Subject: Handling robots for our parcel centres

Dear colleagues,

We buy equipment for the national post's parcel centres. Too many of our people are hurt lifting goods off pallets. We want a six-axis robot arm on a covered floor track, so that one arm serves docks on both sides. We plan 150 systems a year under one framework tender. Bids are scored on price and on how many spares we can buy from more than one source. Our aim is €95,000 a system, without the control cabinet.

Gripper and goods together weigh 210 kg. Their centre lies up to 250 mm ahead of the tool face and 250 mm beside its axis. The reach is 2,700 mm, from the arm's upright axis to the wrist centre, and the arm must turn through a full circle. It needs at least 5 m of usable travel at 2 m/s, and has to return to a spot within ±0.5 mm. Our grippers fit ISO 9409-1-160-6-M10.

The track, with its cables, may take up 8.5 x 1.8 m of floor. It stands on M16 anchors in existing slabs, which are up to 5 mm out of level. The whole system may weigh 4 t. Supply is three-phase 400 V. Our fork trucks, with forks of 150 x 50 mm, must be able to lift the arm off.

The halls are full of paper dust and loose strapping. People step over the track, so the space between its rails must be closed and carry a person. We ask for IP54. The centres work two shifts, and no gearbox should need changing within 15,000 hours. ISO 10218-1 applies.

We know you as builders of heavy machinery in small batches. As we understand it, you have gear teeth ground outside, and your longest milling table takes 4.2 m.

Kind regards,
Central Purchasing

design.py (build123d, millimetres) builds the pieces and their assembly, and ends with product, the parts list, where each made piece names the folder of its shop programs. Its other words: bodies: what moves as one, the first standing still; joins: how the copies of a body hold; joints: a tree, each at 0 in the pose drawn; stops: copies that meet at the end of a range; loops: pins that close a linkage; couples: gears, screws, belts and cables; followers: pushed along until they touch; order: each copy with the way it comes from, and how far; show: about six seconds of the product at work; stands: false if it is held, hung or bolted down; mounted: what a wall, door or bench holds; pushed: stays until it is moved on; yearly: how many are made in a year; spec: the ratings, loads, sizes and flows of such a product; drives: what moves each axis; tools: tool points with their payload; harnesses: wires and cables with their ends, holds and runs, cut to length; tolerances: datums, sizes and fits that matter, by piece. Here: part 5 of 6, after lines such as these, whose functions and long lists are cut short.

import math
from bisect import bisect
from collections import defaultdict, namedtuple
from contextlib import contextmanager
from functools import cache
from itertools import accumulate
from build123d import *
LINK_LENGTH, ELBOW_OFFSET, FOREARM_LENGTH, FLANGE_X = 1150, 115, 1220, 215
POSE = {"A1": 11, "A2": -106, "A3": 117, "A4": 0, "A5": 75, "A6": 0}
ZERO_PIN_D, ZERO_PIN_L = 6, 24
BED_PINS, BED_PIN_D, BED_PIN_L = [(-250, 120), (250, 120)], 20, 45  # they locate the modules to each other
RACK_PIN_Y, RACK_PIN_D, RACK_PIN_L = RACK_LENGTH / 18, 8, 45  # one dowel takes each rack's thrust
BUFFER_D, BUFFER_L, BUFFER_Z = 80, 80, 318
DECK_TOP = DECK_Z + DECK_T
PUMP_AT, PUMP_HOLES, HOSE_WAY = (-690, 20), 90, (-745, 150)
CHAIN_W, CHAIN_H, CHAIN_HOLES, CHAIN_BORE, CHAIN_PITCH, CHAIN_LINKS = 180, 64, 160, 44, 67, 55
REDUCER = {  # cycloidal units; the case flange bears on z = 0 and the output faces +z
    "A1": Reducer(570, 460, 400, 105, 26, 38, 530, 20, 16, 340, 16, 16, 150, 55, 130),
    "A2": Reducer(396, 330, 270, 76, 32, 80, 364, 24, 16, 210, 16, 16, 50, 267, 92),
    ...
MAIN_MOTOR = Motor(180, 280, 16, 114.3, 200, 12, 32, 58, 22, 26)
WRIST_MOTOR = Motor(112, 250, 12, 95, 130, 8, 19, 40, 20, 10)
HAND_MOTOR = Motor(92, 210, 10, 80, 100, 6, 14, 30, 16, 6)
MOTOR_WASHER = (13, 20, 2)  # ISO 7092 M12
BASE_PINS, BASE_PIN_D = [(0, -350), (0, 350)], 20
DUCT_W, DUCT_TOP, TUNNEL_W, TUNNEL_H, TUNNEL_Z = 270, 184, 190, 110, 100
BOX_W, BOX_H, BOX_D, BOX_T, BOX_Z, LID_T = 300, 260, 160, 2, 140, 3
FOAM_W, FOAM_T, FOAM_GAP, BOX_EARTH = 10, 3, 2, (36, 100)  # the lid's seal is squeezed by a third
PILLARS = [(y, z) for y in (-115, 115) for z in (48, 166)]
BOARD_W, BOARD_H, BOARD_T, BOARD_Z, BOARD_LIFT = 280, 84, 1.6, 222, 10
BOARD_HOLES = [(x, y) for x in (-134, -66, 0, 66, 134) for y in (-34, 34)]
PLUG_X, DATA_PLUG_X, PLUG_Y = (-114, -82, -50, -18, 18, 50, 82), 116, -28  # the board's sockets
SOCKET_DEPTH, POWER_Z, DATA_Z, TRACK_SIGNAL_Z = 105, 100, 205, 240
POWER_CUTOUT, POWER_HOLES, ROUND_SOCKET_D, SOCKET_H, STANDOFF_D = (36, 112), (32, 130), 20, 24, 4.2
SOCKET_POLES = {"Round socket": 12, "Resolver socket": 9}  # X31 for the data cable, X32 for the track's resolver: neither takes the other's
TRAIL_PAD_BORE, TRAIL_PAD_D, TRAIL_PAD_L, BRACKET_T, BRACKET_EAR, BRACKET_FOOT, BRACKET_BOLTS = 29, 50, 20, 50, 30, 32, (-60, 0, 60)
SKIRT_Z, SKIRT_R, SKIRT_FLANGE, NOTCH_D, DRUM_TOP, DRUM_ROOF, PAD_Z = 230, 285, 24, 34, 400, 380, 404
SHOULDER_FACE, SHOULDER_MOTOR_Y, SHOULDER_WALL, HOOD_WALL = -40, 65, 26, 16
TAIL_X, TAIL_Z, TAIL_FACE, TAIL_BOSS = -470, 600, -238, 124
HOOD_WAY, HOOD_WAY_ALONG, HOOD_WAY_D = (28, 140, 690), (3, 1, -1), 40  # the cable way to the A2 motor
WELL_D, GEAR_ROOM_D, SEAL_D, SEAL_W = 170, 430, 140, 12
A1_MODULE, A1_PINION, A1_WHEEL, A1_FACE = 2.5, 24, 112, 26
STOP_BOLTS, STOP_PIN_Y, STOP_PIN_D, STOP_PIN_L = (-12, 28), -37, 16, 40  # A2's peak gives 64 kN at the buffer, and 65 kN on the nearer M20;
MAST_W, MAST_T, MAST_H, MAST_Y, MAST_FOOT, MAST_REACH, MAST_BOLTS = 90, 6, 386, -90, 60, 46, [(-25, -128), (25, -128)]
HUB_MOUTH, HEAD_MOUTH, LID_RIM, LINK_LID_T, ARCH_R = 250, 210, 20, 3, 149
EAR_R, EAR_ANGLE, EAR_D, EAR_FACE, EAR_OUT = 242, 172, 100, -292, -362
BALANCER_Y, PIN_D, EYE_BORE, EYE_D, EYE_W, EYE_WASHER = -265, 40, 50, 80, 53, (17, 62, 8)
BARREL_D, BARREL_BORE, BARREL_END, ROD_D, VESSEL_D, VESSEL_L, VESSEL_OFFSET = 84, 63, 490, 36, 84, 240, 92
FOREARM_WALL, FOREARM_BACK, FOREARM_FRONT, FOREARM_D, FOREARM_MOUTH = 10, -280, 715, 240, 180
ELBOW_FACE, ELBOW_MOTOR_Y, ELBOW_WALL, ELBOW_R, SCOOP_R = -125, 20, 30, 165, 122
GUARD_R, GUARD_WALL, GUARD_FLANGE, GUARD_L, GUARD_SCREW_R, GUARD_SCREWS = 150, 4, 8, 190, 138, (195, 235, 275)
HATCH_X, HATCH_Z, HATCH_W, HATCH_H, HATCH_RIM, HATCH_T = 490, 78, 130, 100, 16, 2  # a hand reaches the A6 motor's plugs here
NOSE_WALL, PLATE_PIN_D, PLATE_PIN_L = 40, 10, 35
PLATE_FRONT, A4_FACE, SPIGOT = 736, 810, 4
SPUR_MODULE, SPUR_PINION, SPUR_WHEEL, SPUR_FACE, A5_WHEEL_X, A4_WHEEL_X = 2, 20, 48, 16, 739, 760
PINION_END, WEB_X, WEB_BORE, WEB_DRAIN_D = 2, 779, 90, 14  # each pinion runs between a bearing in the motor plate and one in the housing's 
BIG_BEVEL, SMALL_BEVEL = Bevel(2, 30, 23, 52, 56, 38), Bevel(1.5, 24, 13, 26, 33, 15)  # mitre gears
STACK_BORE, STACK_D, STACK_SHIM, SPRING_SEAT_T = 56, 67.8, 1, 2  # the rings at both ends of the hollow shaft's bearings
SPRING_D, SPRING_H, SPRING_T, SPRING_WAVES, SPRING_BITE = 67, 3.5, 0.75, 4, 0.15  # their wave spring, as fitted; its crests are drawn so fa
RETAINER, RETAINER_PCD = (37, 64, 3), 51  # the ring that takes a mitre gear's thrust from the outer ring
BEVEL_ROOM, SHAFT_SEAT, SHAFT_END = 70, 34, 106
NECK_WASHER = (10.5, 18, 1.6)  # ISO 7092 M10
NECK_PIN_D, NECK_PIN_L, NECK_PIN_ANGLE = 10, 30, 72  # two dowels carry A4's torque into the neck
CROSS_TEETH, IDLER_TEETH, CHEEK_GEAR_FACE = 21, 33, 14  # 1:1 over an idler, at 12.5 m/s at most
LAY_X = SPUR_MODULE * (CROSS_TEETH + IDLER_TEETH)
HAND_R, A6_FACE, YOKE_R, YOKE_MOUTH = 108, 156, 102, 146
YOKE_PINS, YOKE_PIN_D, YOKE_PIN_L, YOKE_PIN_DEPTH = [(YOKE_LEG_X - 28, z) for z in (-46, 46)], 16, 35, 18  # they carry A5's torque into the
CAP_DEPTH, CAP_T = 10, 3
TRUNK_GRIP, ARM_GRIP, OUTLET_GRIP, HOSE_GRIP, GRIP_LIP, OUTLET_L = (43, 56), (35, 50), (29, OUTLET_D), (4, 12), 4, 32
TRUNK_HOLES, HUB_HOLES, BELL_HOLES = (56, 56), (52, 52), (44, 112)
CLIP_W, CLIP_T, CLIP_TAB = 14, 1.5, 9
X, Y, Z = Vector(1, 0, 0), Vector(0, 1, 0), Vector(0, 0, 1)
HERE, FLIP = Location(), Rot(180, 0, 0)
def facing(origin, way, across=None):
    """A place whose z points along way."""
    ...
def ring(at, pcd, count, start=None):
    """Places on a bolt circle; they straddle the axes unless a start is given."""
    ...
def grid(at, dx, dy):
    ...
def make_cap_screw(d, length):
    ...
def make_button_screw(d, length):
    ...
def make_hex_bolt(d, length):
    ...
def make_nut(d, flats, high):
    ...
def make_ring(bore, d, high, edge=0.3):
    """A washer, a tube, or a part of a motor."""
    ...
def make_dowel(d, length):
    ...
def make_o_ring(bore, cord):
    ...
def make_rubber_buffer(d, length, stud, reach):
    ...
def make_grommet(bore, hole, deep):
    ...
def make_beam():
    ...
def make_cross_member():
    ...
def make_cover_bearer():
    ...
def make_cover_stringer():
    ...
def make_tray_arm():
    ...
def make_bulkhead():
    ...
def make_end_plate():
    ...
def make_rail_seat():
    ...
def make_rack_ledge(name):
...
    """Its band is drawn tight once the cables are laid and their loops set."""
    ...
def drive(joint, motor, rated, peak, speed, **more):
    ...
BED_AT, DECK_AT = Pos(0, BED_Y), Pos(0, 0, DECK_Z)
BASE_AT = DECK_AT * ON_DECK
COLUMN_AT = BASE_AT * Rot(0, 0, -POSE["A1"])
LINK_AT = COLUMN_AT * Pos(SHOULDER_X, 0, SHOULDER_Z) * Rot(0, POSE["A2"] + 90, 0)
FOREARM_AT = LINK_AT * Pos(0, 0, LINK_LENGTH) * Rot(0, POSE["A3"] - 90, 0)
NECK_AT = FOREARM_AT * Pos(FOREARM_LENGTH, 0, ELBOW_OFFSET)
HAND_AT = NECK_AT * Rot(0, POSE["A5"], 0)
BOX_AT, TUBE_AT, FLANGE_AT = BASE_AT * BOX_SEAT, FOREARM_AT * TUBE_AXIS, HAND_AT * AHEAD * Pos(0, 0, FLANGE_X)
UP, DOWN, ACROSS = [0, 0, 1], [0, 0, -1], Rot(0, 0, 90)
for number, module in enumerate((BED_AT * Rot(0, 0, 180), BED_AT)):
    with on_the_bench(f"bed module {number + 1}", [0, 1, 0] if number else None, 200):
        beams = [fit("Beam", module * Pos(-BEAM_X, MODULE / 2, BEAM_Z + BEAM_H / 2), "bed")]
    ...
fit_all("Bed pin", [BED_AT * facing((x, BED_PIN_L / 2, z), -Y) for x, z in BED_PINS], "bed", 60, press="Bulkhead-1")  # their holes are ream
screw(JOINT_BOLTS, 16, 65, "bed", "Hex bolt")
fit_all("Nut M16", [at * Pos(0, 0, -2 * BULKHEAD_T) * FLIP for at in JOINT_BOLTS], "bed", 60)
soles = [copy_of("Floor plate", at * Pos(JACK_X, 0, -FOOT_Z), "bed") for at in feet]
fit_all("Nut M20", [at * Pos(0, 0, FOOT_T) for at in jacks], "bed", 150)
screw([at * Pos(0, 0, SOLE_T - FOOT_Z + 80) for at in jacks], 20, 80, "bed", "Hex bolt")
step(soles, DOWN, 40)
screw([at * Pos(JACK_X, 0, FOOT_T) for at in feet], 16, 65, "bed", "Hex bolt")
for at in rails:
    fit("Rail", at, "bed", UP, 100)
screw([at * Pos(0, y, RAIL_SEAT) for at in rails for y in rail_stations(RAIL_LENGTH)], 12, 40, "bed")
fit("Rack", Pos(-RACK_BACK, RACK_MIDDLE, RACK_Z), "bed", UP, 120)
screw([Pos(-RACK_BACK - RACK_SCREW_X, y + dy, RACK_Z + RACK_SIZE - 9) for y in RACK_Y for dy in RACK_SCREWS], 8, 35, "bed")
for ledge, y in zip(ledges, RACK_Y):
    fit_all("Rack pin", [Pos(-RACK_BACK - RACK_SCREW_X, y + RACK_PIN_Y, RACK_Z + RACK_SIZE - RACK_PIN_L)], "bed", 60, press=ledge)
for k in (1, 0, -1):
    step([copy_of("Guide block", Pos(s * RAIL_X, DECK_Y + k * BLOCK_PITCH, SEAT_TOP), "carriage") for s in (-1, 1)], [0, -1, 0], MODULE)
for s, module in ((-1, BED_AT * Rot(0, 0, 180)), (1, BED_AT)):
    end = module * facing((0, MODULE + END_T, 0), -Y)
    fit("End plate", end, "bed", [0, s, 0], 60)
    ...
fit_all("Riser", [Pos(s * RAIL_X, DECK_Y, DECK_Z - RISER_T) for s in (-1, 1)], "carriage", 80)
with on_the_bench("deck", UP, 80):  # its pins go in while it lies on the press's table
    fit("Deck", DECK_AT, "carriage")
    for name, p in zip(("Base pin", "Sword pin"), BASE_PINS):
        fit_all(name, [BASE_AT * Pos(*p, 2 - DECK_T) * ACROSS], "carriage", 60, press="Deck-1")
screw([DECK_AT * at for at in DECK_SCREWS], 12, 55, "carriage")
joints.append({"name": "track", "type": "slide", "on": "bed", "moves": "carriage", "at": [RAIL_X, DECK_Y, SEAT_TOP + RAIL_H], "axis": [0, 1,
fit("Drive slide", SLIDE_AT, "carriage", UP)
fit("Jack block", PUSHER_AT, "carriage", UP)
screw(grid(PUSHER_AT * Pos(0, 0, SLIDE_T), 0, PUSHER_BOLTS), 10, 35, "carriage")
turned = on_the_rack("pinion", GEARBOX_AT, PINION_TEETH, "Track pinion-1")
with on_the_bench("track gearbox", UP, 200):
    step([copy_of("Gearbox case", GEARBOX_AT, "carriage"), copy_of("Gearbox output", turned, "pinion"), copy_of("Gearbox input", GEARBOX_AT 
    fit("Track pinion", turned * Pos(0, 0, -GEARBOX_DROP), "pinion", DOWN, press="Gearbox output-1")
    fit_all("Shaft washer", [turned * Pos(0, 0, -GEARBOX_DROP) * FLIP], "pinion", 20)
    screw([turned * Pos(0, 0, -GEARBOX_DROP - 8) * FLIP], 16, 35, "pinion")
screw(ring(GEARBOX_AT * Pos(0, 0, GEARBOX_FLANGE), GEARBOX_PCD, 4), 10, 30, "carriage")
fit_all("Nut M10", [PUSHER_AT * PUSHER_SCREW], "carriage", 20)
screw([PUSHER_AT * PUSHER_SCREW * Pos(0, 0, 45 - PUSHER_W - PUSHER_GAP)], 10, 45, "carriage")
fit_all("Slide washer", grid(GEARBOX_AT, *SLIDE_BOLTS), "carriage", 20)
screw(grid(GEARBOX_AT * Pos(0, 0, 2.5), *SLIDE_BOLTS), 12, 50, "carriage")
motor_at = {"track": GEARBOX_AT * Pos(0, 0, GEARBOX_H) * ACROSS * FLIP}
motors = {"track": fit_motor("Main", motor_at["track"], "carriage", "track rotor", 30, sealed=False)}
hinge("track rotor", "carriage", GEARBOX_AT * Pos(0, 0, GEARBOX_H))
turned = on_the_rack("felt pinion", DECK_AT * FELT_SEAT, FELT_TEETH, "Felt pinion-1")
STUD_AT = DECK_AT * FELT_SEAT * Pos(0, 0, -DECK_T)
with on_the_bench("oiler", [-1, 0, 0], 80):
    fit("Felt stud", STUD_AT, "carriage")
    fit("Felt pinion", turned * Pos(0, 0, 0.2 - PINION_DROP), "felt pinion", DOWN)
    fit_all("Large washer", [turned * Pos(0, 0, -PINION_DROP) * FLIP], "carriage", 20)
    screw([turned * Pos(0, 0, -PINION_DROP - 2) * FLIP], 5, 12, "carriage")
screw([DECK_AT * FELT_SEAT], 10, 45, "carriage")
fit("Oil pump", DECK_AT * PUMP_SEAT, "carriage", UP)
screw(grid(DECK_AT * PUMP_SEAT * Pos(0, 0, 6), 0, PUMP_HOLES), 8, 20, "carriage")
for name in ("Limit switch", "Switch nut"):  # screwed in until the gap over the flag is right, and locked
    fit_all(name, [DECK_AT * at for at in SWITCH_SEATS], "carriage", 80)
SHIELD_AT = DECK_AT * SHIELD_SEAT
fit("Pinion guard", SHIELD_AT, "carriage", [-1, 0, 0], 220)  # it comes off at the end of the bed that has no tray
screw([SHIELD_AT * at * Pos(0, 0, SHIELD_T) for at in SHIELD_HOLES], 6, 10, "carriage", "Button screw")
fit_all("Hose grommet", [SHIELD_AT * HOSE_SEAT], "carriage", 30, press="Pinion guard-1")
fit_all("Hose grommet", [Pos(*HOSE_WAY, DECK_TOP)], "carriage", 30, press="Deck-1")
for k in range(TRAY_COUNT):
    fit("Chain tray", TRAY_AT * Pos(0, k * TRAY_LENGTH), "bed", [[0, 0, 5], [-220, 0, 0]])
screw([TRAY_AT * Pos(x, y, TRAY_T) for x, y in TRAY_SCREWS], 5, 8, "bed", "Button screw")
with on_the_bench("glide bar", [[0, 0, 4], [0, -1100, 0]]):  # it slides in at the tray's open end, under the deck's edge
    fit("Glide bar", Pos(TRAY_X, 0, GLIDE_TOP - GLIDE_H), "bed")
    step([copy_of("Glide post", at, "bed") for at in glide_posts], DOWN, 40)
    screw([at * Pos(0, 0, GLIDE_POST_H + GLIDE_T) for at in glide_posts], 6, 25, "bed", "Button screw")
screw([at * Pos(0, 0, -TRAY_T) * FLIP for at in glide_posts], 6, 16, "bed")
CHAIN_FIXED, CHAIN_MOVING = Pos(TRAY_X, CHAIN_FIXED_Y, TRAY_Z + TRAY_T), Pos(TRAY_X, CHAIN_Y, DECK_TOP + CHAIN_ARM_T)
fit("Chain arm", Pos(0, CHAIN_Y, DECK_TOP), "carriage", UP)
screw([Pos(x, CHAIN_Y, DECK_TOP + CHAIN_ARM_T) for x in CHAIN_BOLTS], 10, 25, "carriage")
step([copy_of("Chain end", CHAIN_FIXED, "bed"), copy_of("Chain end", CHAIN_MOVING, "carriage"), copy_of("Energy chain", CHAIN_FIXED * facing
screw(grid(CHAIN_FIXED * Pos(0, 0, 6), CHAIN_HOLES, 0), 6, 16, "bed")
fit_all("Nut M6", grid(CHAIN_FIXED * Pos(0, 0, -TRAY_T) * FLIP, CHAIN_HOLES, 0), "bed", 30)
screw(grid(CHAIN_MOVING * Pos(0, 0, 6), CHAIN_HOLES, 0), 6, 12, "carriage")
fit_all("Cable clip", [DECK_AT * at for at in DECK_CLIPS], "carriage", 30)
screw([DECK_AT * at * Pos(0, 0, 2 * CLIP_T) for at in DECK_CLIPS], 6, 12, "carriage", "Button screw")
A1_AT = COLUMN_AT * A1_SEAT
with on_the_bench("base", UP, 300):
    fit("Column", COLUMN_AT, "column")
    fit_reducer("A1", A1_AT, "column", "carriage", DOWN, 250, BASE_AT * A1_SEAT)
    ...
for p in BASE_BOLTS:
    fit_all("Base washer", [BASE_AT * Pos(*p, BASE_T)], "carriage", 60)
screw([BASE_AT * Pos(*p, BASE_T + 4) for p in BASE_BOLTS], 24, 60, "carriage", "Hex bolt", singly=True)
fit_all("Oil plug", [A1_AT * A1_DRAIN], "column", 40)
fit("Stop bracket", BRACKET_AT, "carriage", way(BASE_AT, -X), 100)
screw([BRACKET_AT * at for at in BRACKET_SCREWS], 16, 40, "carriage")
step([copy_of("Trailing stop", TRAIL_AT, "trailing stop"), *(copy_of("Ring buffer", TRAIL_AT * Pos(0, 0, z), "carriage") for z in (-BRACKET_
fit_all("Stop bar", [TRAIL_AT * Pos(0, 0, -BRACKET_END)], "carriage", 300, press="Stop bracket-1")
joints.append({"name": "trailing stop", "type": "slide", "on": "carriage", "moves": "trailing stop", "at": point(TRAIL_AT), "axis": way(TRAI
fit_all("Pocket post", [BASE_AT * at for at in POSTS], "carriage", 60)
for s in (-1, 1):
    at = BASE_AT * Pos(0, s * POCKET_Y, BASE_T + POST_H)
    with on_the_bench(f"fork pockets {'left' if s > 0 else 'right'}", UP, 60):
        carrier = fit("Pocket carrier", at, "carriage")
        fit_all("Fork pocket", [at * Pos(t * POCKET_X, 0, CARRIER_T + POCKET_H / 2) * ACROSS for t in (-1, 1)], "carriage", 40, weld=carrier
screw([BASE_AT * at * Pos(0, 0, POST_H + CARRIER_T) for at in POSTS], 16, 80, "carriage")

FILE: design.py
SOCKET_AT = {name: BOX_AT * box_side(SOCKET_DEPTH, z) for name, z in (("power", POWER_Z), ("data", DATA_Z), ("track", TRACK_SIGNAL_Z))}
BOARD_AT, BOX_GRIP, BOX_EARTH_AT = BOX_AT * Pos(0, BOARD_Z, BOARD_LIFT), BOX_AT * Pos(0, TUNNEL_Z, BOX_T), BOX_AT * box_side(*BOX_EARTH)
with on_the_bench("connector box", way(BOX_AT), 200):
    fit("Connector box", BOX_AT, "carriage")
    fit_all("Standoff", [BOARD_AT * Pos(*p, -BOARD_LIFT) for p in BOARD_HOLES], "carriage", 170, press="Connector box-1")
    fit_all("Resolver board", [BOARD_AT], "carriage", 170)
    screw([BOARD_AT * Pos(*p, BOARD_T) for p in BOARD_HOLES], 3, 8, "carriage")
    fit_bush("Trunk grommet", BOX_GRIP, TRUNK_HOLES, "carriage", 180)
    fit_all("Nut M5", grid(BOX_GRIP * Pos(0, 0, -BOX_T) * FLIP, *TRUNK_HOLES), "carriage", 20)
    fit_all("Power socket", [SOCKET_AT["power"]], "carriage", 40)
    screw(grid(SOCKET_AT["power"] * Pos(0, 0, 4), *POWER_HOLES), 4, 12, "carriage")
    fit_all("Nut M4", grid(SOCKET_AT["power"] * Pos(0, 0, -BOX_T) * FLIP, *POWER_HOLES), "carriage", 20)
    box_earth = screw([BOX_EARTH_AT], 6, 10, "carriage", finish="zinc steel")[0]
    box_earth_nut = fit_all("Nut M6", [BOX_EARTH_AT * Pos(0, 0, -BOX_T) * FLIP], "carriage", 20)[0]
    fit_all("Round socket", [SOCKET_AT["data"]], "carriage", 40)
    fit_all("Resolver socket", [SOCKET_AT["track"]], "carriage", 40)
    fit_all("Socket nut", [SOCKET_AT[name] * Pos(0, 0, -BOX_T) * FLIP for name in ("data", "track")], "carriage", 14)
fit_all("Lid pillar", [BOX_AT * Pos(*p, BOX_T) for p in PILLARS], "carriage", 180)
axis_joint("A1", "carriage", "column", A1_AT)
fit_all("Tube seal", [COLUMN_AT * Pos(0, 0, PAD_Z - SEAL_W)], "column", 60, press="Column-1")
motor_at["A1"] = COLUMN_AT * A1_MOTOR_SEAT * Rot(0, 0, -90) * FLIP
turned, ratio = meshed(A1_AT, A1_WHEEL, motor_at["A1"], A1_PINION, point(COLUMN_AT, -A1_MODULE * A1_WHEEL / 2, 0, 0))
motors["A1"] = fit_motor("Main", motor_at["A1"], "column", "A1 rotor", 30, turned, "Upright motor case", pinion="A1 pinion")
hinge("A1 rotor", "column", turned)
couple("A1 rotor", "A1 input", ratio, "A1 pinion-1", "A1 centre gear-1")
drive("A1", motors["A1"], 4900, 12000, 120)
fit("Cable mast", COLUMN_AT * Pos(0, 0, PAD_Z), "column", UP, 400)
screw([COLUMN_AT * Pos(*p, PAD_Z + MAST_T) for p in MAST_BOLTS], 8, 16, "column")
MAST_GRIP = COLUMN_AT * Pos(0, 0, PAD_Z + MAST_H)
fit_bush("Trunk grommet", MAST_GRIP, TRUNK_HOLES, "column", 60, 12)
for at in COLUMN_PLUGS:
    fit_all("Oil plug", [COLUMN_AT * at], "column", 40)

# ---- A2, the link arm and the counterbalance
A2_AT = COLUMN_AT * A2_SEAT
fit_reducer("A2", A2_AT, "column", "link arm", way(A2_AT), 300, LINK_AT * facing((0, SHOULDER_FACE, 0), -Y))
screw_case("A2", A2_AT, 55, "column")
for k, seat in enumerate((COLUMN_AT * at for at in STOP_SEATS), 1):
    fit_all("Stop pin", [seat * Pos(0, STOP_PIN_Y, -STOP_PIN_L / 2)], "column", 40, press="Column-1")
    with on_the_bench(f"A2 stop {k}", way(seat), 80):
        fit("Stop block", seat, "column")
        fit_all("Stop pad", [seat * PAD_SEAT], "column", 30)
    screw([seat * at for at in STOP_SCREWS], 20, 90, "column")
with on_the_bench("link arm", way(A2_AT), 200):
    fit("Link arm", LINK_AT, "link arm")
    for at in (A2_ZERO, A3_ZERO):
        fit_zero_pin(LINK_AT * at, "link arm", "Link arm-1")
screw([LINK_AT * at for at in HUB_SCREWS], 16, 55, "link arm")
axis_joint("A2", "column", "link arm", A2_AT * FLIP)
motor_at["A2"] = A2_AT * Pos(0, 0, -MOTOR_GAP["A2"]) * Rot(0, 0, 180)
motors["A2"] = fit_motor("Main", motor_at["A2"], "column", "A2 input", 30, motor_at["A2"] * Rot(0, 0, 180))
drive("A2", motors["A2"], 5900, 15000, 115)
PIVOT_AT, EYE_AT = COLUMN_AT * TAIL_SEAT * Pos(0, 0, TAIL_FACE - BALANCER_Y), LINK_AT * EAR_SEAT * Pos(0, 0, EAR_FACE - BALANCER_Y)
reach = EYE_AT.position - PIVOT_AT.position
BARREL_AT = facing(PIVOT_AT.position, reach, Z)
# The rear pin goes in chilled, and a dog screw locks it. The cylinder slides onto it behind a screwed washer, and swings up to the ear,
# whose pin slides in and is drawn onto its shoulder by a screw from outside.
fit_all("Balancer pin", [COLUMN_AT * TAIL_SEAT], "column", 120, press="Column-1")
fit_all("Dog screw", [COLUMN_AT * PIN_LOCK], "column", 60)
with on_the_bench("counterbalance", [way(PIVOT_AT, 100 * Z), way(COLUMN_AT, -800 * X)]):
    step([copy_of("Balancer barrel", BARREL_AT, "balancer"), copy_of("Balancer rod", BARREL_AT * Pos(0, 0, reach.length), "balancer rod")])
    fit_all("Accumulator", [BARREL_AT * at for at in VESSEL_SEATS], "balancer", 30)
steps[-1][-1]["turn"] = {"at": point(PIVOT_AT), "axis": way(PIVOT_AT), "angle": -12}
fit_all("Eye washer", [COLUMN_AT * TAIL_SEAT * Pos(0, 0, JOURNAL[1])], "column", 30)
screw([COLUMN_AT * TAIL_SEAT * Pos(0, 0, JOURNAL[1] + EYE_WASHER[2])], 16, 35, "column")
fit("Ear pin", LINK_AT * EAR_SEAT * FLIP, "link arm", [way(EYE_AT, -120 * Z), way(COLUMN_AT, (-10, 0, 45)), way(COLUMN_AT, (0, 0, 100)), way(COLUMN_AT, (-300, 0, 400))])
screw([LINK_AT * EAR_SCREW], 16, 40, "link arm")
hinge("balancer", "column", PIVOT_AT, range=[-25, 25])
joints.append({"name": "balancer rod", "type": "slide", "on": "balancer", "moves": "balancer rod", "at": point(BARREL_AT, 0, 0, BARREL_END - 20), "axis": way(BARREL_AT), "range": [-5, 315]})

# ---- A3 and the forearm
A3_AT = FOREARM_AT * A3_SEAT
with on_the_bench("forearm", way(A3_AT, -Z), 200):
    fit("Forearm", FOREARM_AT, "forearm")
    fit_reducer("A3", A3_AT, "forearm", "link arm", way(A3_AT), 200, LINK_AT * facing((0, ELBOW_FACE, LINK_LENGTH), -Y))
    screw_case("A3", A3_AT, 50, "forearm")
    fit_all("Cable guide", [A3_AT * Pos(0, 0, REDUCER["A3"].thick)], "forearm", 100)
    screw([A3_AT * at * Pos(0, 0, GUIDE_SEAT) for at in GUIDE_SEATS], 6, 16, "forearm")
    fit_all("Oil plug", [FOREARM_AT * at for at in ELBOW_PLUGS], "forearm", 60)
    for at in ELBOW_PADS:
        fit_all("Elbow pad", [FOREARM_AT * at], "forearm", 30)
screw([LINK_AT * at for at in HEAD_SCREWS], 16, 55, "link arm")
axis_joint("A3", "link arm", "forearm", A3_AT * FLIP)
motor_at["A3"] = A3_AT * Pos(0, 0, -MOTOR_GAP["A3"]) * Rot(0, 0, -90)

motors["A3"] = fit_motor("Main", motor_at["A3"], "forearm", "A3 input", 35, motor_at["A3"] * ACROSS)
drive("A3", motors["A3"], 4900, 12000, 112)

# ---- The wrist's gear trains, each set tooth to gap from its reducer back to its motor
A4_AT, A5_AT, A6_AT, LAY_AT = FOREARM_AT * A4_SEAT, NECK_AT * A5_SEAT, HAND_AT * A6_SEAT, HAND_AT * LAY_AXIS
shaft_at = {axis: FOREARM_AT * at for axis, at in SHAFT_AXES.items()}
between = lambda a, b: list((a.position + b.position) / 2)
A6_WHEEL_AT, A5_WHEEL_AT, BACKWARD = A6_AT * Pos(0, 0, LAY_X - A6_FACE), NECK_AT * RIGHT, Pos(0, 0, FOREARM_LENGTH) * FLIP
LAY_AT, lay_ratio = meshed(A6_WHEEL_AT, SMALL_BEVEL.teeth, LAY_AT, SMALL_BEVEL.teeth, point(HAND_AT, LAY_X + 1, 1, 0))
IDLER_AT, idler_ratio = meshed(LAY_AT, CROSS_TEETH, HAND_AT * IDLER_SEAT, IDLER_TEETH, point(HAND_AT, 0.75 * LAY_X, 0, 0))
CROSS_AT, cross_ratio = meshed(IDLER_AT, IDLER_TEETH, NECK_AT * LEFT, CROSS_TEETH, point(HAND_AT, 0.25 * LAY_X, 0, 0))
INNER_AT, inner_ratio = meshed(CROSS_AT, SMALL_BEVEL.teeth, TUBE_AT, SMALL_BEVEL.teeth, point(NECK_AT, -10, 10, 0))
HOLLOW_AT, hollow_ratio = meshed(A5_WHEEL_AT, BIG_BEVEL.teeth, TUBE_AT, BIG_BEVEL.teeth, point(NECK_AT, -10, -10, 0))
for axis, at in shaft_at.items():
    shaft_at[axis], spur_ratio = meshed(HOLLOW_AT, SPUR_WHEEL, at, SPUR_PINION, between(HOLLOW_AT, at))
FORWARD, BACK, TO_LEFT, TO_RIGHT = way(TUBE_AT), way(TUBE_AT, -Z), way(CROSS_AT), way(CROSS_AT, -Z)

# ---- The motor plate with the two long shafts and the A6 motor
with on_the_bench("motor plate", [way(TUBE_AT, move) for move in (20 * Z, 3 * (X + Y), 500 * Z, -3 * (X + Y), 600 * Z)]):  # lifted a little where the couplings pass the elbow
    fit("Motor plate", TUBE_AT, "forearm")
    fit_all("Plate pin", [TUBE_AT * PLATE_PIN * Pos(0, 0, FOREARM_FRONT + (PLATE_RIM - PLATE_PIN_L) / 2)], "forearm", 50, press="Motor plate-1")
    motor_at["A6"] = TUBE_AT * Pos(0, 0, HAND_MOTOR_X) * Rot(0, 0, -90)
    motors["A6"] = fit_motor("Hand", motor_at["A6"], "forearm", "A6 rotor", 20, INNER_AT * Pos(0, 0, HAND_MOTOR_X))
    for (axis, at), keeper in zip(shaft_at.items(), KEEPERS[::-1]):
        rotor = f"{axis} rotor"
        fit("Stub seal", at * Pos(0, 0, PLATE_FRONT - 14) * FLIP, "forearm", FORWARD, press="Motor plate-1")
        with on_the_bench(f"{axis} shaft", BACK, 400):
            stub = fit("Shaft stub", at, rotor)
            tube = fit("Shaft tube", at * Pos(0, 0, SHAFT_TUBE_X), rotor, BACK, glue=stub)
            fit("Shaft coupling", at * Pos(0, 0, FOREARM_BACK + 2), rotor, BACK, glue=tube)
        fit_bearing("6004", at * Pos(0, 0, PLATE_FRONT - 12), stub, rotor, "Motor plate-1", "forearm", FORWARD, 80)
        fit_all("Large washer", [TUBE_AT * keeper], "forearm", 60)
        screw([TUBE_AT * keeper * Pos(0, 0, 2)], 5, 10, "forearm", "Button screw")
        fit_key("Shaft stub", 0, at, rotor)
        fit("Wrist pinion", at * Pos(0, 0, PINION_X) * (Pos(0, 0, SPUR["Wrist pinion"].length) * FLIP if axis == "A4" else HERE), rotor, FORWARD, press=stub)
        fit_bearing("6001", at * Pos(0, 0, WEB_X), stub, rotor, None, "forearm", FORWARD)
        hinge(rotor, "forearm", at * Pos(0, 0, PLATE_FRONT - 6))
screw([TUBE_AT * at for at in PLATE_SEATS], 8, 25, "forearm")


def fit_cross_shaft(name, at, on):
    with on_the_bench(name, TO_LEFT, 150):
        shaft = fit("Cross shaft", at, name)
        fit_bearing("6004", at * Pos(0, 0, SHAFT_SEAT), shaft, name, None, on, TO_RIGHT)
        fit_bearing("6004", at * Pos(0, 0, SHAFT_END - 12), shaft, name, None, on, TO_LEFT)
        fit("Small shim", at * Pos(0, 0, SMALL_BEVEL.back), name, TO_RIGHT)
        for k in (0, 1):
            fit_key("Cross shaft", k, at, name)
        fit("Small left mitre gear", at, name, TO_RIGHT, press=shaft)


def fit_retainer(face, on):
    fit_all("Bearing retainer", [face], on, 60)
    screw(ring(face * Pos(0, 0, RETAINER[2]), RETAINER_PCD, 4), 4, 10, on, "Button screw")


# ---- The wrist, built on the bench
with on_the_bench("wrist", FORWARD, 200):
    fit("Wrist neck", NECK_AT, "neck")
    fit_zero_pin(NECK_AT * A4_ZERO, "neck", "Wrist neck-1")
    fit("Seal sleeve", NECK_AT * LEFT * Pos(0, 0, SLEEVE_Y), "neck", TO_LEFT, press="Wrist neck-1")  # with retaining compound, which seals its bore
    with on_the_bench("wrist shafts", BACK, 500):
        fit("Inner shaft", INNER_AT, "A6 rotor")
        fit_key("Inner shaft", 0, INNER_AT, "A6 rotor")
        fit("Hand coupling", INNER_AT * Pos(0, 0, HAND_MOTOR_X + 2), "A6 rotor", BACK, press="Inner shaft-1")
        fit("Hollow shaft", HOLLOW_AT, "hollow shaft", FORWARD, 500)
        fit_bearing("6008", HOLLOW_AT * Pos(0, 0, REAR_BEARING_X), "Hollow shaft-1", "hollow shaft", None, "neck", BACK, 200)
        fit_bearing("6008", HOLLOW_AT * Pos(0, 0, BIG_BACK - 15), "Hollow shaft-1", "hollow shaft", None, "neck", FORWARD)
        fit_key("Hollow shaft", 1, HOLLOW_AT, "hollow shaft")
        fit_bearing("6902", INNER_AT * Pos(0, 0, NOSE_BEARING_X), "Inner shaft-1", "A6 rotor", None, "hollow shaft", FORWARD)
        fit("Nose spacer", INNER_AT * Pos(0, 0, SMALL_BACK - NOSE_SPACER[2]), "A6 rotor", FORWARD)
        fit("Wave spring", TUBE_AT * Pos(0, 0, BIG_BACK), "neck", FORWARD)
        fit("Spring seat", TUBE_AT * Pos(0, 0, BIG_BACK + SPRING_H), "neck", FORWARD)
        fit_key("Inner shaft", 1, INNER_AT, "A6 rotor")
        fit("Large mitre gear", HOLLOW_AT * BACKWARD, "hollow shaft", FORWARD, press="Hollow shaft-1")
        fit("Small mitre gear", INNER_AT * BACKWARD, "A6 rotor", FORWARD, press="Inner shaft-1")
    fit("Bearing shim", TUBE_AT * Pos(0, 0, REAR_BEARING_X - STACK_SHIM), "neck", BACK, 200)
    fit_reducer("A4", A4_AT, "forearm", "neck", BACK, 200, shaft=HOLLOW_AT * Pos(0, 0, A4_FACE))
    for at in NECK_SCREWS:
        fit_all("Neck washer", [NECK_AT * at], "neck", 95)
    screw([NECK_AT * at * Pos(0, 0, NECK_WASHER[2]) for at in NECK_SCREWS], 10, 35, "neck", *PAINTED, singly=True)
    # With the screws tight, both dowel holes are reamed through the neck into the carrier's soft pilot holes, from an angle head.
    fit_all("Neck pin", [NECK_AT * at * Pos(0, 0, -NECK_PIN_L) for at in NECK_PINS], "neck", 40, press="A4 reducer carrier-1")
    fit("Wrist housing", TUBE_AT, "forearm", BACK, 200)
    screw([A4_AT * Pos(0, 0, REDUCER["A4"].thick) * at for at in PLATE_SCREWS], 6, 30, "forearm")
    fit("A4 wheel", HOLLOW_AT * Pos(0, 0, A4_WHEEL_X), "A4 input", BACK, press="A4 input-1")
    fit_key("Hollow shaft", 0, HOLLOW_AT, "hollow shaft")
    fit("A5 wheel", HOLLOW_AT * Pos(0, 0, A5_WHEEL_X), "hollow shaft", BACK, press="Hollow shaft-1")
    fit_cross_shaft("cross shaft", CROSS_AT, "neck")
    fit_reducer("A5", A5_AT, "neck", "hand", TO_RIGHT, 100, HAND_AT * A5_SEAT, gear=("Large left mitre gear", A5_WHEEL_AT), shim=("Large shim", A5_WHEEL_AT * Pos(0, 0, BIG_BEVEL.back)))
    screw_case("A5", A5_AT, 30, "neck")
    with on_the_bench("hand housing", TO_LEFT, 300):
        fit("Hand housing", HAND_AT, "hand")
        for at in WRIST_PADS:
            fit_all("Wrist pad", [HAND_AT * at], "hand", 20)
    fit("Cheek seal", HAND_AT * LEFT * Pos(0, 0, TRUNNION_Y - 2) * FLIP, "hand", TO_LEFT, press="Hand housing-1")
    fit_bearing("6912", NECK_AT * LEFT * Pos(0, 0, TRUNNION_Y), "Wrist neck-1", "neck", "Hand housing-1", "hand", TO_LEFT)
    fit_retainer(NECK_AT * CROSS_FACE, "neck")
    fit_all("Yoke pin", [HAND_AT * YOKE_SEAT * Pos(*p, -YOKE_PIN_DEPTH) for p in YOKE_PINS], "hand", 40, press="Hand housing-1")
    with on_the_bench("yoke", TO_RIGHT, 60):
        fit("Wrist yoke", HAND_AT, "hand")
        fit_zero_pin(HAND_AT * A5_ZERO, "hand", "Wrist yoke-1")
    screw([HAND_AT * at for at in YOKE_SCREWS], 12, 40, "hand")
    screw([HAND_AT * at for at in YOKE_LEG_SCREWS], 12, 30, "hand")
    fit("Yoke cap", HAND_AT * YOKE_LID, "hand", TO_RIGHT)
    screw([HAND_AT * YOKE_LID * Pos(0, 0, CAP_T)], 6, 45, "hand", "Button screw")
    fit_cross_shaft("lay shaft", LAY_AT, "hand")
    fit_retainer(HAND_AT * LAY_FACE, "hand")
    fit("Cross gear", CROSS_AT * Pos(0, 0, SHAFT_END + 1), "cross shaft", TO_LEFT, press="Cross shaft-1")
    fit("Cross gear", LAY_AT * Pos(0, 0, SHAFT_END + 1), "lay shaft", TO_LEFT, press="Cross shaft-2")
    fit("Idler spacer", IDLER_AT, "hand", TO_LEFT)
    with on_the_bench("idler", TO_LEFT, 60):
        fit("Idler gear", IDLER_AT * Pos(0, 0, IDLER_Y), "idler")
        fit_bearing("6004", IDLER_AT * Pos(0, 0, IDLER_Y), "Idler pin-1", "hand", "Idler gear-1", "idler", TO_RIGHT)
        fit("Idler pin", IDLER_AT, "hand", TO_LEFT, press="Hand housing-1")
    fit("Gear cover", HAND_AT * CHEEK_FACE, "hand", TO_LEFT)
    screw([HAND_AT * CHEEK_FACE * at for at in GEAR_COVER_SCREWS], 5, 20, "hand", *PAINTED)
    fit_reducer("A6", A6_AT, "hand", "flange", way(A6_AT), 100, gear=("Small mitre gear", A6_WHEEL_AT))
    screw_case("A6", A6_AT, 25, "hand")
    with on_the_bench("tool flange", way(A6_AT), 60):
        fit("Tool flange", FLANGE_AT, "flange")
        fit_zero_pin(FLANGE_AT * A6_ZERO, "flange", "Tool flange-1")
    screw([FLANGE_AT * at for at in FLANGE_SCREWS], 8, 20, "flange")
    for frame, plugs, on in ((TUBE_AT, HOUSING_PLUGS, "forearm"), (NECK_AT, [NECK_PLUG], "neck"), (HAND_AT * CHEEK_FACE, COVER_PLUGS, "hand"), (HAND_AT, [CHEEK_PLUG], "hand")):
        for at in plugs:
            fit_all("Taper plug", [frame * at], on, 12)
screw_case("A4", A4_AT, 140, "forearm")
# The two rear motors come after the wrist, so that their shafts turn freely while the teeth find each other.
for axis, at in shaft_at.items():
    motor_at[axis] = FOREARM_AT * SHAFT_AXES[axis] * Pos(0, 0, FOREARM_BACK) * Rot(0, 0, -90)
    motors[axis] = fit_motor("Wrist", motor_at[axis], "forearm", f"{axis} rotor", 25, at * Pos(0, 0, FOREARM_BACK), sealed=False)
axis_joint("A4", "forearm", "neck", A4_AT)
axis_joint("A5", "neck", "hand", A5_AT * FLIP)
axis_joint("A6", "hand", "flange", A6_AT)
hinge("hollow shaft", "neck", HOLLOW_AT * Pos(0, 0, REAR_BEARING_X + 7))
hinge("A6 rotor", "forearm", INNER_AT * Pos(0, 0, HAND_MOTOR_X))
hinge("cross shaft", "hand", CROSS_AT * Pos(0, 0, SHAFT_END - 6))
hinge("lay shaft", "hand", LAY_AT * Pos(0, 0, SHAFT_SEAT + 6))
hinge("idler", "hand", IDLER_AT * Pos(0, 0, IDLER_Y + IDLER_BEARING / 2))
couple("A4 rotor", "A4 input", spur_ratio, "Wrist pinion-1", "A4 wheel-1")
couple("hollow shaft", "A5 input", hollow_ratio, "Large mitre gear-1", "Large left mitre gear-1")
couple("A5 rotor", "hollow shaft", spur_ratio, "Wrist pinion-2", "A5 wheel-1")
couple("lay shaft", "A6 input", lay_ratio, "Small left mitre gear-2", "Small mitre gear-2")
couple("idler", "lay shaft", idler_ratio, "Idler gear-1", "Cross gear-2")
couple("cross shaft", "idler", cross_ratio, "Cross gear-1", "Idler gear-1")
couple("A6 rotor", "cross shaft", inner_ratio, "Small mitre gear-1", "Small left mitre gear-1")
drive("A4", motors["A4"], 1400, 3200, 179)
drive("A5", motors["A5"], 1400, 3200, 172, **{"with": "A4"})
drive("A6", motors["A6"], 750, 1900, 220, **{"with": "A5"})

# ---- Grommets, lids and the guard
GRIP_AT = {"hub": LINK_AT * ENTRY, "inlet": FOREARM_AT * INLET, "elbow": LINK_AT * EXIT}
link_earth = screw([LINK_AT * LINK_EARTH], 6, 10, "link arm", finish="zinc steel")[0]
fit_bush("Arm grommet", GRIP_AT["hub"], HUB_HOLES, "link arm")
fit_bush("Bell mouth", GRIP_AT["inlet"], BELL_HOLES, "forearm")
fit_all("Outlet grommet", [FOREARM_AT * OUTLET], "forearm", OUTLET_L, press="Forearm-1")
fit_all("Harness clip", [FOREARM_AT * ELBOW_CLIP], "forearm", 30)
screw([FOREARM_AT * ELBOW_CLIP * Pos(0, 0, 2 * CLIP_T)], 6, 12, "forearm", "Button screw")
fit_bush("Bell mouth", GRIP_AT["elbow"], BELL_HOLES, "link arm")
for name, at, mouth in (("Elbow lid", HEAD_LID, HEAD_MOUTH), ("Shoulder lid", HUB_LID, HUB_MOUTH)):
    fit_all(name, [LINK_AT * at], "link arm", 150)
    screw(ring(LINK_AT * at * Pos(0, 0, LINK_LID_T), mouth + LID_RIM, 6), 6, 12, "link arm", "Button screw")
fit_all("Hatch lid", [FOREARM_AT * HATCH], "forearm", 40)
screw([FOREARM_AT * HATCH * Pos(0, 0, HATCH_T) * at for at in HATCH_SCREWS], 5, 10, "forearm", "Button screw")
fit_all("Motor guard", [FOREARM_AT * A3_MOTOR_SEAT], "forearm", 320)
fit_all("Guard washer", [FOREARM_AT * at * Pos(0, 0, GUARD_FLANGE) for at in GUARD_SEATS], "forearm", 30)
screw([FOREARM_AT * at * Pos(0, 0, GUARD_FLANGE + 1.6) for at in GUARD_SEATS], 6, 20, "forearm")
with on_the_bench("box lid", way(BOX_AT), 60):
    fit("Box lid", BOX_AT * Pos(0, 0, BOX_D), "carriage")
    fit("Lid seal", BOX_AT * Pos(0, 0, BOX_D), "carriage", way(BOX_AT, -Z), 20, glue="Box lid-1")
screw([BOX_AT * Pos(*p, BOX_D + LID_T) for p in PILLARS], 8, 16, "carriage", "Button screw")
LINKS = ["bed", "carriage", "column", "balancer", "link arm", "forearm", "neck", "hand"]
joints.sort(key=lambda joint: LINKS.index(joint["on"]))

# The controller stands in a cabinet of its own and is left out. Its rails come through the energy chain:
#   400 V, three phases and earth, from one servo amplifier for each motor: 14 A for the track and A1 to A3, 9 A for A4 and A5, 6 A for A6.
#     Each amplifier has its fuse and its current limit. The stop button and the two limit switches act on the amplifiers' safe torque-off.
#   24 V, 1 A from a switched output for each of the seven brakes, on a pair in that motor's cable. Without it the brakes hold.
#   24 V, 0.3 A for the resolver board, in the data cable with its RS-485 pair; 24 V, 20 mA for each limit switch.
#   An earth wire of its own goes to the connector box, and on to the link arm, which has no motor. Each module of the bed has an earth screw.
# The board has a 0.5 A fuse and a diode against a reversed supply. Each resolver has a driver and a tracking converter of its own there, and a cable of
#   four twisted pairs (excitation, sine, cosine, the winding's temperature), whose screen is earthed at the board.
# The arm's cables rise loose along A1 for 660 mm. Its 185 degrees give 164 a metre over their free length,
#   and 280 if the upright stretch takes them all; the cables are bought for 360.
# X30: pins 1 to 12 are the 40 A modules (A1 to A3), 13 to 24 the 16 A modules (A4 to A6), 25 to 36 the brakes.

BOARD_PLUGS = {axis: f"J{k}" for k, axis in enumerate((*POSE, "track"), 2)}
DATA_PINS = ("+24V", "GND", "RS485_A", "RS485_B")
MOTOR_PINS = (1, 2, 6, 3, 4, 5)  # U, V, W, earth, brake and its return on the M23 5 + PE power insert, whose third place is the leading earth contact
DIN_47100 = ("white", "brown", "green", "yellow", "grey", "pink", "blue", "red")
TORSION_GRADE = ", torsion grade for +-360 degrees a metre, with a served screen"
# motor, the way its sockets point, amps, mm2, cable diameter
FEED = {"track": (MAIN_MOTOR, 1, 14, 4, 14), "A1": (MAIN_MOTOR, -1, 14, 4, 14), "A2": (MAIN_MOTOR, 1, 14, 4, 14), "A3": (MAIN_MOTOR, 1, 14, 4, 14),
        "A4": (WRIST_MOTOR, 1, 9, 2.5, 12), "A5": (WRIST_MOTOR, 1, 9, 2.5, 12), "A6": (HAND_MOTOR, -1, 6, 1.5, 11)}


def resolver_pins(axis):
    return *(f"{winding}_{end}_{axis}" for winding in ("EXC", "SIN", "COS") for end in "PN"), f"TEMP_{axis}", "GND", "GND"


def plug(on, by, at, **more):
    return {"on": on, "by": by, "at": point(at), "out": way(at), "row": way(at, Y), **more}


def motor_plugs(axis, **more):
    more.update(fitted_in_place=True, keyed="marked with its axis")
    power, signal = (motor_at[axis] * at for at in motor_sockets(*FEED[axis][:2]))
    return {f"{axis} power": plug(motors[axis][0], "M23 6", power, **more), f"{axis} signal": plug(motors[axis][0], "M23 9", signal, **more)}


def board_plug(ref):
    return {"board": "Resolver board-1", "ref": ref, "out": way(BOARD_AT), "keyed": "marked with its axis", "after": "Socket nut-2"}


def motor_cable(axis, source, to=None):
    _, _, amps, mm2, d = FEED[axis]
    cores = [(f"U_{axis}", f"black {mm2}", amps), (f"V_{axis}", f"brown {mm2}", amps), (f"W_{axis}", f"grey {mm2}", amps), ("PE", f"green-yellow {mm2}", 0), (f"BRAKE_{axis}", "red 0.5", 1), ("BRAKE_0V", "blue 0.5", 1)]
    k = list(BOARD_PLUGS).index(axis)
    pins = [*range(4 * k + 1, 4 * k + 5), 2 * k + 25, 2 * k + 26] if axis in POSE else range(37, 43)
    return {"kind": f"4x{mm2} screened robot cable with brake pair", "d": d, "from": source, "to": to or f"{axis} power",
            "cores": [[net, str(pin), str(pin if to else n), f"{colour} mm2", load] for n, pin, (net, colour, load) in zip(MOTOR_PINS, pins, cores)]}


def signal_cable(nets, source, to, d=6, first=1):
    """A ninth net is the screen's drain wire."""
    count = min(len(nets), len(DIN_47100))
    return {"kind": f"{count}x0.25 screened robot cable" + ("" if count % 2 else ", twisted pairs"), "d": 7 if count == 8 else d, "from": source, "to": to,
            "cores": [[net, str(first + k - 1), str(k), colour, 0.3] for k, (net, colour) in enumerate(zip(nets, (*DIN_47100, "black")), 1)]}


def lug(on, at, out, **more):
    return {"on": on, "by": "ring M6", "at": point(at), "out": out, "row": way(at), **more}


def grip(by, at):
    return {"by": by, "at": point(at), "along": way(at)}


def led(frame, *spots):
    return [point(frame, *spot) for spot in spots]


def socket_lead(name, socket, ref, nets, length, *spots):
    """From the back of a round socket to the board."""
    return {"name": f"{name.title()} lead", "after": "Socket nut-2", "runs": [["socket", length, *led(BOX_AT, *spots), "board"]], "cables": [signal_cable(nets, "socket", "board")],
            "ends": {"socket": plug(socket, "solder", SOCKET_AT[name] * Pos(0, 0, -12) * FLIP, pitch=1.6), "board": board_plug(ref)}}


FIXED_END, MOVING_END = (at * facing((0, 0, CHAIN_H / 2), Y) for at in (CHAIN_FIXED, CHAIN_MOVING))
harnesses = [
    {"name": "Arm", "after": "Bell mouth-2",
     "ends": {"X30": plug("Connector box-1", "heavy-duty 36", SOCKET_AT["power"] * Pos(0, 0, -10) * FLIP, drawn="Power socket-1", amps=40, mm2=6, fitted_in_place=True),
              **{ref: board_plug(ref) for axis, ref in BOARD_PLUGS.items() if axis in POSE},
              **motor_plugs("A1"), **motor_plugs("A2", exit=way(COLUMN_AT, -X)), **motor_plugs("A3"), **motor_plugs("A4"), **motor_plugs("A5"), **motor_plugs("A6"),
              "box earth": lug(box_earth_nut, BOX_EARTH_AT * Pos(0, 0, -BOX_T) * FLIP, DOWN), "link earth": lug(link_earth, LINK_AT * LINK_EARTH, way(GRIP_AT["hub"], (-0.25, 0, 1)))},
     "holds": {"box": grip("Trunk grommet-1", BOX_GRIP), "mast": grip("Trunk grommet-2", MAST_GRIP), "hub": grip("Arm grommet-1", GRIP_AT["hub"]), "elbow": grip("Bell mouth-2", GRIP_AT["elbow"]),
               "inlet": grip("Bell mouth-1", GRIP_AT["inlet"]), "outlet": grip("Outlet grommet-1", FOREARM_AT * OUTLET * Pos(0, 0, -OUTLET_L / 2)),
               "clip": grip("Harness clip-1", FOREARM_AT * ELBOW_CLIP * clip_eye("Harness clip")), "tail": {"at": point(FOREARM_AT, -230, 10, -20), "along": way(FOREARM_AT, (-0.6, 0, 0.8))}},
     "runs": [{"via": ["X30", 210, *led(BOX_AT, (40, 100, 85)), "box"], "cover": "ties"},
              *([BOARD_PLUGS[axis], 240 + abs(x) // 3, *led(BOX_AT, (x, 192, 75), (0.6 * x, 148, 115)), "box"] for axis, x in zip(POSE, PLUG_X)),
              ["box", 1130, *led(BASE_AT, (-230, 0, 66), (-100, 0, 32), (0, 0, 125), (0, 0, 420)), "mast"],
              ["mast", 440, *led(COLUMN_AT, (-30, -20, 880), (-130, -85, 880)), "A1 power"], ["mast", 475, *led(COLUMN_AT, (-35, -15, 880), (-150, -85, 880)), "A1 signal"],
              *({"via": ["mast", 750, *led(COLUMN_AT, (-25, 10, 880), (-120, 60, 860), (-80, 108, 735), HOOD_WAY, (120, 175, 660)), f"A2 {what}"], "cover": "spiral"} for what in ("power", "signal")),
              {"via": ["mast", 1000, *led(COLUMN_AT, (-5, -20, 870), (-90, -110, 915), (-220, -165, 835), (-225, -178, 690), (-80, -178, 640)), "hub"], "cover": "braid"},
              {"via": ["hub", 1085, *led(LINK_AT, (-70, -200, 60), (0, -300, 120), (0, -385, 330), (0, -410, 640), (0, -360, 765)), "elbow"], "cover": "braid"},
              {"via": ["elbow", 1430, *led(LINK_AT, (-25, -190, 880), (-120, -182, 990), (-180, -185, 1150), (-105, -185, 1285)), *led(FOREARM_AT, (0, -185, 170), (190, -235, 150), (305, -225, 118)), "inlet"], "cover": "spiral"},  # it winds on the drum between the cable guide and the link's head, as the A3 motor fills the axis
              ["box earth", 235, *led(BOX_AT, (110, 70, 80), (40, 75, 80)), "box"], ["hub", 198, "link earth"],
              ["inlet", 215, "A6 power"], ["inlet", 240, "A6 signal"],
              {"via": ["inlet", 240, *led(FOREARM_AT, (355, 0, 80)), "outlet"], "cover": "braid"},
              *(["outlet", length, *led(FOREARM_AT, (230, 112, -6), (150, 105, -75), (70, 65, -110)), end] for end, length in (("A3 power", 455), ("A3 signal", 395))),
              {"via": ["outlet", 430, *led(FOREARM_AT, (230, 108, -10), (110, 60, -140)), "clip", 295, *led(FOREARM_AT, (-140, 10, -125)), "tail"], "cover": "braid"},
              *(["tail", length, end] for end, length in (("A4 power", 195), ("A4 signal", 210), ("A5 power", 220), ("A5 signal", 200)))],
     "wires": [["PE", "box earth.1", "link earth.1", "4 mm2 green-yellow flex"]],
     "cables": [{**cable, "kind": cable["kind"] + TORSION_GRADE} for axis in POSE for cable in (motor_cable(axis, "X30"), signal_cable(resolver_pins(axis), BOARD_PLUGS[axis], f"{axis} signal"))]},
    socket_lead("data", "Round socket-1", "J1", DATA_PINS, 150, (85, 200, 100), (85, 195, 65)),
    socket_lead("track", "Resolver socket-1", BOARD_PLUGS["track"], resolver_pins("track"), 135, (85, 220, 90)),

    {"name": "Track resolver", "ends": {"X32": plug("Resolver socket-1", f"M23 {SOCKET_POLES['Resolver socket']}", SOCKET_AT["track"] * Pos(0, 0, SOCKET_H)), "track signal": motor_plugs("track")["track signal"]},
     "runs": [["X32", 470, [-400, 470, 540], [-540, 445, 490], "track signal"]], "cables": [signal_cable(resolver_pins("track"), "X32", "track signal")]},
    {"name": "Supply",
     "ends": {"controller": {"by": "open", "at": point(FIXED_END, 0, 0, -CHAIN_H / 2), "out": [0, 1, 0]}, "earth": lug(box_earth, BOX_EARTH_AT, DOWN),
              "X30": plug("Power socket-1", "heavy-duty 36", SOCKET_AT["power"] * Pos(0, 0, SOCKET_H), amps=40, mm2=6), "X31": plug("Round socket-1", f"M23 {SOCKET_POLES['Round socket']}", SOCKET_AT["data"] * Pos(0, 0, SOCKET_H)),
              "track power": motor_plugs("track")["track power"], **{f"switch {k}": plug(f"Limit switch-{k}", "M12 3", DECK_AT * at * Pos(0, 0, 20), exit=[-1, 0, 0]) for k, at in enumerate(SWITCH_SEATS, 1)}},
     "holds": {"moving": grip("Chain end-2", MOVING_END), **{f"clip {k}": grip(f"Cable clip-{k}", DECK_AT * at * clip_eye("Cable clip")) for k, at in enumerate(DECK_CLIPS, 1)}},
     "runs": [{"via": ["controller", CHAIN_LENGTH + CHAIN_H / 2, "moving"], "chain": True},
              {"via": ["moving", 735, [-810, 450, 375], [-700, 425, 378], [-450, 455, 430], "X30"], "cover": "braid"}, ["moving", 725, [-810, 480, 385], [-600, 500, 420], [-380, 490, 520], "X31"],
              ["moving", 415, [-810, 465, 395], [-690, 450, 450], "track power"], ["moving", 530, [-800, 490, 365], [-600, 490, 350], "switch 2"],
              ["moving", 830, [-810, 478, 368], [-700, 468, 352], [-500, 466, 350], [-200, 425, 358], "earth"], ["moving", 575, [-800, 490, 360], [-560, 480, 346], "clip 1", 435, "clip 2", 220, "switch 1"]],
     "wires": [["PE", "controller.53", "earth.1", "6 mm2 green-yellow flex"]],
     "cables": [*(motor_cable(axis, "controller", "X30") for axis in POSE),
                motor_cable("track", "controller"), signal_cable(DATA_PINS, "controller", "X31", first=43), *(signal_cable(("+24V", "GND", f"LIMIT_{k}"), "controller", f"switch {k}", 5, 44 + 3 * k) for k in (1, 2))]},
    {"name": "Oil line", "ends": {"pump": plug("Oil pump-1", "fitting", DECK_AT * PUMP_SEAT * facing((0, 34, 30), Y)), "stud": plug("Felt stud-1", "fitting", STUD_AT * OIL_INLET, after="Felt stud-1")},
     "holds": {"guard": grip("Hose grommet-1", SHIELD_AT * HOSE_SEAT), "deck": grip("Hose grommet-2", Pos(*HOSE_WAY, DECK_TOP))},
     "runs": [["pump", 145, [-715, 115, 385], "deck", 146, [-738, 172, 255], "guard", 90, "stud"]], "cables": [{"kind": "PU hose 4x2.5", "d": 4, "from": "pump", "to": "stud"}]}]

if __name__ == "__main__":
    assembly = Compound(children=[
        *[at * make_beam() for at in places["Beam"]],  # Beam
        *[at * make_cross_member() for at in places["Cross member"]],  # Cross member
        *[at * make_bulkhead() for at in places["Bulkhead"]],  # Bulkhead
        *[at * make_cover_bearer() for at in places["Cover bearer"]],  # Cover bearer
        *[at * make_rail_seat() for at in places["Rail seat"]],  # Rail seat
        *[at * make_foot() for at in places["Foot"]],  # Foot
        *[at * make_gusset() for at in places["Gusset"]],  # Gusset
        *[at * make_cover_stringer() for at in places["Cover stringer"]],  # Cover stringer
        *[at * make_dowel(BED_PIN_D, BED_PIN_L) for at in places["Bed pin"]],  # Bed pin
        *[at * make_nut(16, 24, 14.8) for at in places["Nut M16"]],  # Nut M16
        *[at * make_rack_ledge("Rack ledge") for at in places["Rack ledge"]],  # Rack ledge
        places["Short ledge"][0] * make_rack_ledge("Short ledge"),  # Short ledge-1
        places["Long ledge"][0] * make_rack_ledge("Long ledge"),  # Long ledge-1
        *[at * make_tray_arm() for at in places["Tray arm"]],  # Tray arm
        *[at * make_floor_plate() for at in places["Floor plate"]],  # Floor plate
        *[at * make_nut(20, 30, 18) for at in places["Nut M20"]],  # Nut M20
        *[at * make_hex_bolt(20, 80) for at in places["Hex bolt M20x80"]],  # Hex bolt M20x80
        *[at * make_hex_bolt(16, 65) for at in places["Hex bolt M16x65"]],  # Hex bolt M16x65
        *[at * make_rail() for at in places["Rail"]],  # Rail
        *[at * make_cap_screw(12, 40) for at in places["Cap screw M12x40"]],  # Cap screw M12x40
        places["Rack"][0] * make_rack(),  # Rack-1
        *[at * make_dowel(RACK_PIN_D, RACK_PIN_L) for at in places["Rack pin"]],  # Rack pin
        *[at * make_cap_screw(8, 35) for at in places["Cap screw M8x35"]],  # Cap screw M8x35
        *[at * make_guide_block() for at in places["Guide block"]],  # Guide block
        *[at * make_end_plate() for at in places["End plate"]],  # End plate
        *[at * make_hex_bolt(16, 80) for at in places["Hex bolt M16x80"]],  # Hex bolt M16x80
        *[at * make_hex_bolt(20, 55) for at in places["Hex bolt M20x55"]],  # Hex bolt M20x55
        *[at * make_rubber_buffer(BUFFER_D, BUFFER_L, 12, 18) for at in places["End buffer"]],  # End buffer
        *[at * make_ring(8.4, 16, 1.6) for at in places["Earth washer"]],  # Earth washer
        *[at * make_cap_screw(8, 12) for at in places["Cap screw M8x12"]],  # Cap screw M8x12
        *[at * make_cover() for at in places["Cover"]],  # Cover
        *[at * make_limit_flag() for at in places["Limit flag"]],  # Limit flag
        *[at * make_button_screw(5, 8) for at in places["Button screw M5x8"]],  # Button screw M5x8
        *[at * make_button_screw(5, 16) for at in places["Button screw M5x16"]],  # Button screw M5x16
        *[at * make_riser() for at in places["Riser"]],  # Riser
        places["Deck"][0] * make_deck(),  # Deck-1
        *[at * make_cap_screw(12, 55) for at in places["Cap screw M12x55"]],  # Cap screw M12x55
        places["Drive slide"][0] * make_drive_slide(),  # Drive slide-1
        places["Jack block"][0] * make_jack_block(),  # Jack block-1
        places["Nut M10"][0] * make_nut(10, 16, 8.4),  # Nut M10-1
        *[at * make_ring(13, 24, 2.5) for at in places["Slide washer"]],  # Slide washer
        *[at * make_cap_screw(10, 30) for at in places["Cap screw M10x30"]],  # Cap screw M10x30
        places["Gearbox case"][0] * make_gearbox_case(),  # Gearbox case-1
        places["Gearbox output"][0] * make_gearbox_output(),  # Gearbox output-1
        places["Gearbox input"][0] * make_gearbox_input(),  # Gearbox input-1
        places["Track pinion"][0] * make_spur_gear("Track pinion"),  # Track pinion-1
        places["Shaft washer"][0] * make_ring(17, 50, 8),  # Shaft washer-1
        *[at * make_cap_screw(16, 35) for at in places["Cap screw M16x35"]],  # Cap screw M16x35
        *[at * make_cap_screw(10, 35) for at in places["Cap screw M10x35"]],  # Cap screw M10x35
        *[at * make_cap_screw(10, 35) for at in places["Painted screw M10x35"]],  # Painted screw M10x35
        *[at * make_motor_case(MAIN_MOTOR) for at in places["Main motor case"]],  # Main motor case
        *[at * make_motor_rotor(MAIN_MOTOR) for at in places["Main motor rotor"]],  # Main motor rotor
        *[at * make_motor_inside(MAIN_MOTOR, "winding") for at in places["Main motor winding"]],  # Main motor winding
        *[at * make_motor_inside(MAIN_MOTOR, "brake") for at in places["Main motor brake"]],  # Main motor brake
        *[at * make_motor_inside(MAIN_MOTOR, "resolver") for at in places["Main motor resolver"]],  # Main motor resolver
        *[at * make_ring(*MOTOR_WASHER) for at in places["Motor washer"]],  # Motor washer
        *[at * make_cap_screw(12, 30) for at in places["Cap screw M12x30"]],  # Cap screw M12x30
        places["Felt stud"][0] * make_felt_stud(),  # Felt stud-1
        places["Felt pinion"][0] * make_felt_pinion(),  # Felt pinion-1
        *[at * make_ring(5.5, 18, 2) for at in places["Large washer"]],  # Large washer
        *[at * make_cap_screw(5, 12) for at in places["Cap screw M5x12"]],  # Cap screw M5x12
        *[at * make_cap_screw(10, 45) for at in places["Cap screw M10x45"]],  # Cap screw M10x45
        places["Oil pump"][0] * make_oil_pump(),  # Oil pump-1
        *[at * make_cap_screw(8, 20) for at in places["Cap screw M8x20"]],  # Cap screw M8x20
        *[at * make_limit_switch() for at in places["Limit switch"]],  # Limit switch
        *[at * make_nut(12, 18, 6) for at in places["Switch nut"]],  # Switch nut
        places["Pinion guard"][0] * make_pinion_guard(),  # Pinion guard-1
        *[at * make_button_screw(6, 10) for at in places["Button screw M6x10"]],  # Button screw M6x10
        *[at * make_grommet(*HOSE_GRIP, 10) for at in places["Hose grommet"]],  # Hose grommet
        *[at * make_chain_tray() for at in places["Chain tray"]],  # Chain tray
        *[at * make_glide_post() for at in places["Glide post"]],  # Glide post
        places["Glide bar"][0] * make_glide_bar(),  # Glide bar-1
        *[at * make_button_screw(6, 25) for at in places["Button screw M6x25"]],  # Button screw M6x25
        *[at * make_cap_screw(6, 30) for at in places["Cap screw M6x30"]],  # Cap screw M6x30
        places["Chain arm"][0] * make_chain_arm(),  # Chain arm-1
        *[at * make_cap_screw(10, 25) for at in places["Cap screw M10x25"]],  # Cap screw M10x25
        *[at * make_chain_end() for at in places["Chain end"]],  # Chain end
        places["Energy chain"][0] * make_energy_chain(),  # Energy chain-1
        *[at * make_cap_screw(6, 16) for at in places["Cap screw M6x16"]],  # Cap screw M6x16
        *[at * make_nut(6, 10, 5.2) for at in places["Nut M6"]],  # Nut M6
        *[at * make_cap_screw(6, 12) for at in places["Cap screw M6x12"]],  # Cap screw M6x12
        *[at * make_clip("Cable clip") for at in places["Cable clip"]],  # Cable clip
        *[at * make_button_screw(6, 12) for at in places["Button screw M6x12"]],  # Button screw M6x12
        places["Base pin"][0] * make_dowel(BASE_PIN_D, 50),  # Base pin-1
        places["Sword pin"][0] * make_sword_pin(),  # Sword pin-1
        places["Column"][0] * make_column(),  # Column-1
        places["A1 reducer case"][0] * make_reducer_case("A1"),  # A1 reducer case-1
        places["A1 reducer carrier"][0] * make_reducer_carrier("A1"),  # A1 reducer carrier-1
        places["A1 centre gear"][0] * make_a1_centre_gear(),  # A1 centre gear-1
        *[at * make_main_bearing("A1") for at in places["A1 main bearing"]],  # A1 main bearing
        places["A1 output seal"][0] * make_output_seal("A1"),  # A1 output seal-1
        places["O-ring 452x5"][0] * make_o_ring(452, 5),  # O-ring 452x5-1
        places["O-ring 200x5"][0] * make_o_ring(200, 5),  # O-ring 200x5-1
        *[at * make_cap_screw(16, 50) for at in places["Cap screw M16x50"]],  # Cap screw M16x50
        places["Base"][0] * make_base(),  # Base-1
        places["Cable tube"][0] * make_cable_tube(),  # Cable tube-1
        *[at * make_cap_screw(16, 55) for at in places["Cap screw M16x55"]],  # Cap screw M16x55
        *[at * make_cap_screw(16, 55) for at in places["Painted screw M16x55"]],  # Painted screw M16x55
        *[at * make_ring(25, 44, 4) for at in places["Base washer"]],  # Base washer
        *[at * make_hex_bolt(24, 60) for at in places["Hex bolt M24x60"]],  # Hex bolt M24x60
        *[at * make_dowel(ZERO_PIN_D, ZERO_PIN_L) for at in places["Zero pin"]],  # Zero pin
        places["Stop bracket"][0] * make_stop_bracket(),  # Stop bracket-1
        *[at * make_cap_screw(16, 40) for at in places["Cap screw M16x40"]],  # Cap screw M16x40
        places["Trailing stop"][0] * make_trailing_stop(),  # Trailing stop-1
        *[at * make_ring(TRAIL_PAD_BORE, TRAIL_PAD_D, TRAIL_PAD_L, 2) for at in places["Ring buffer"]],  # Ring buffer
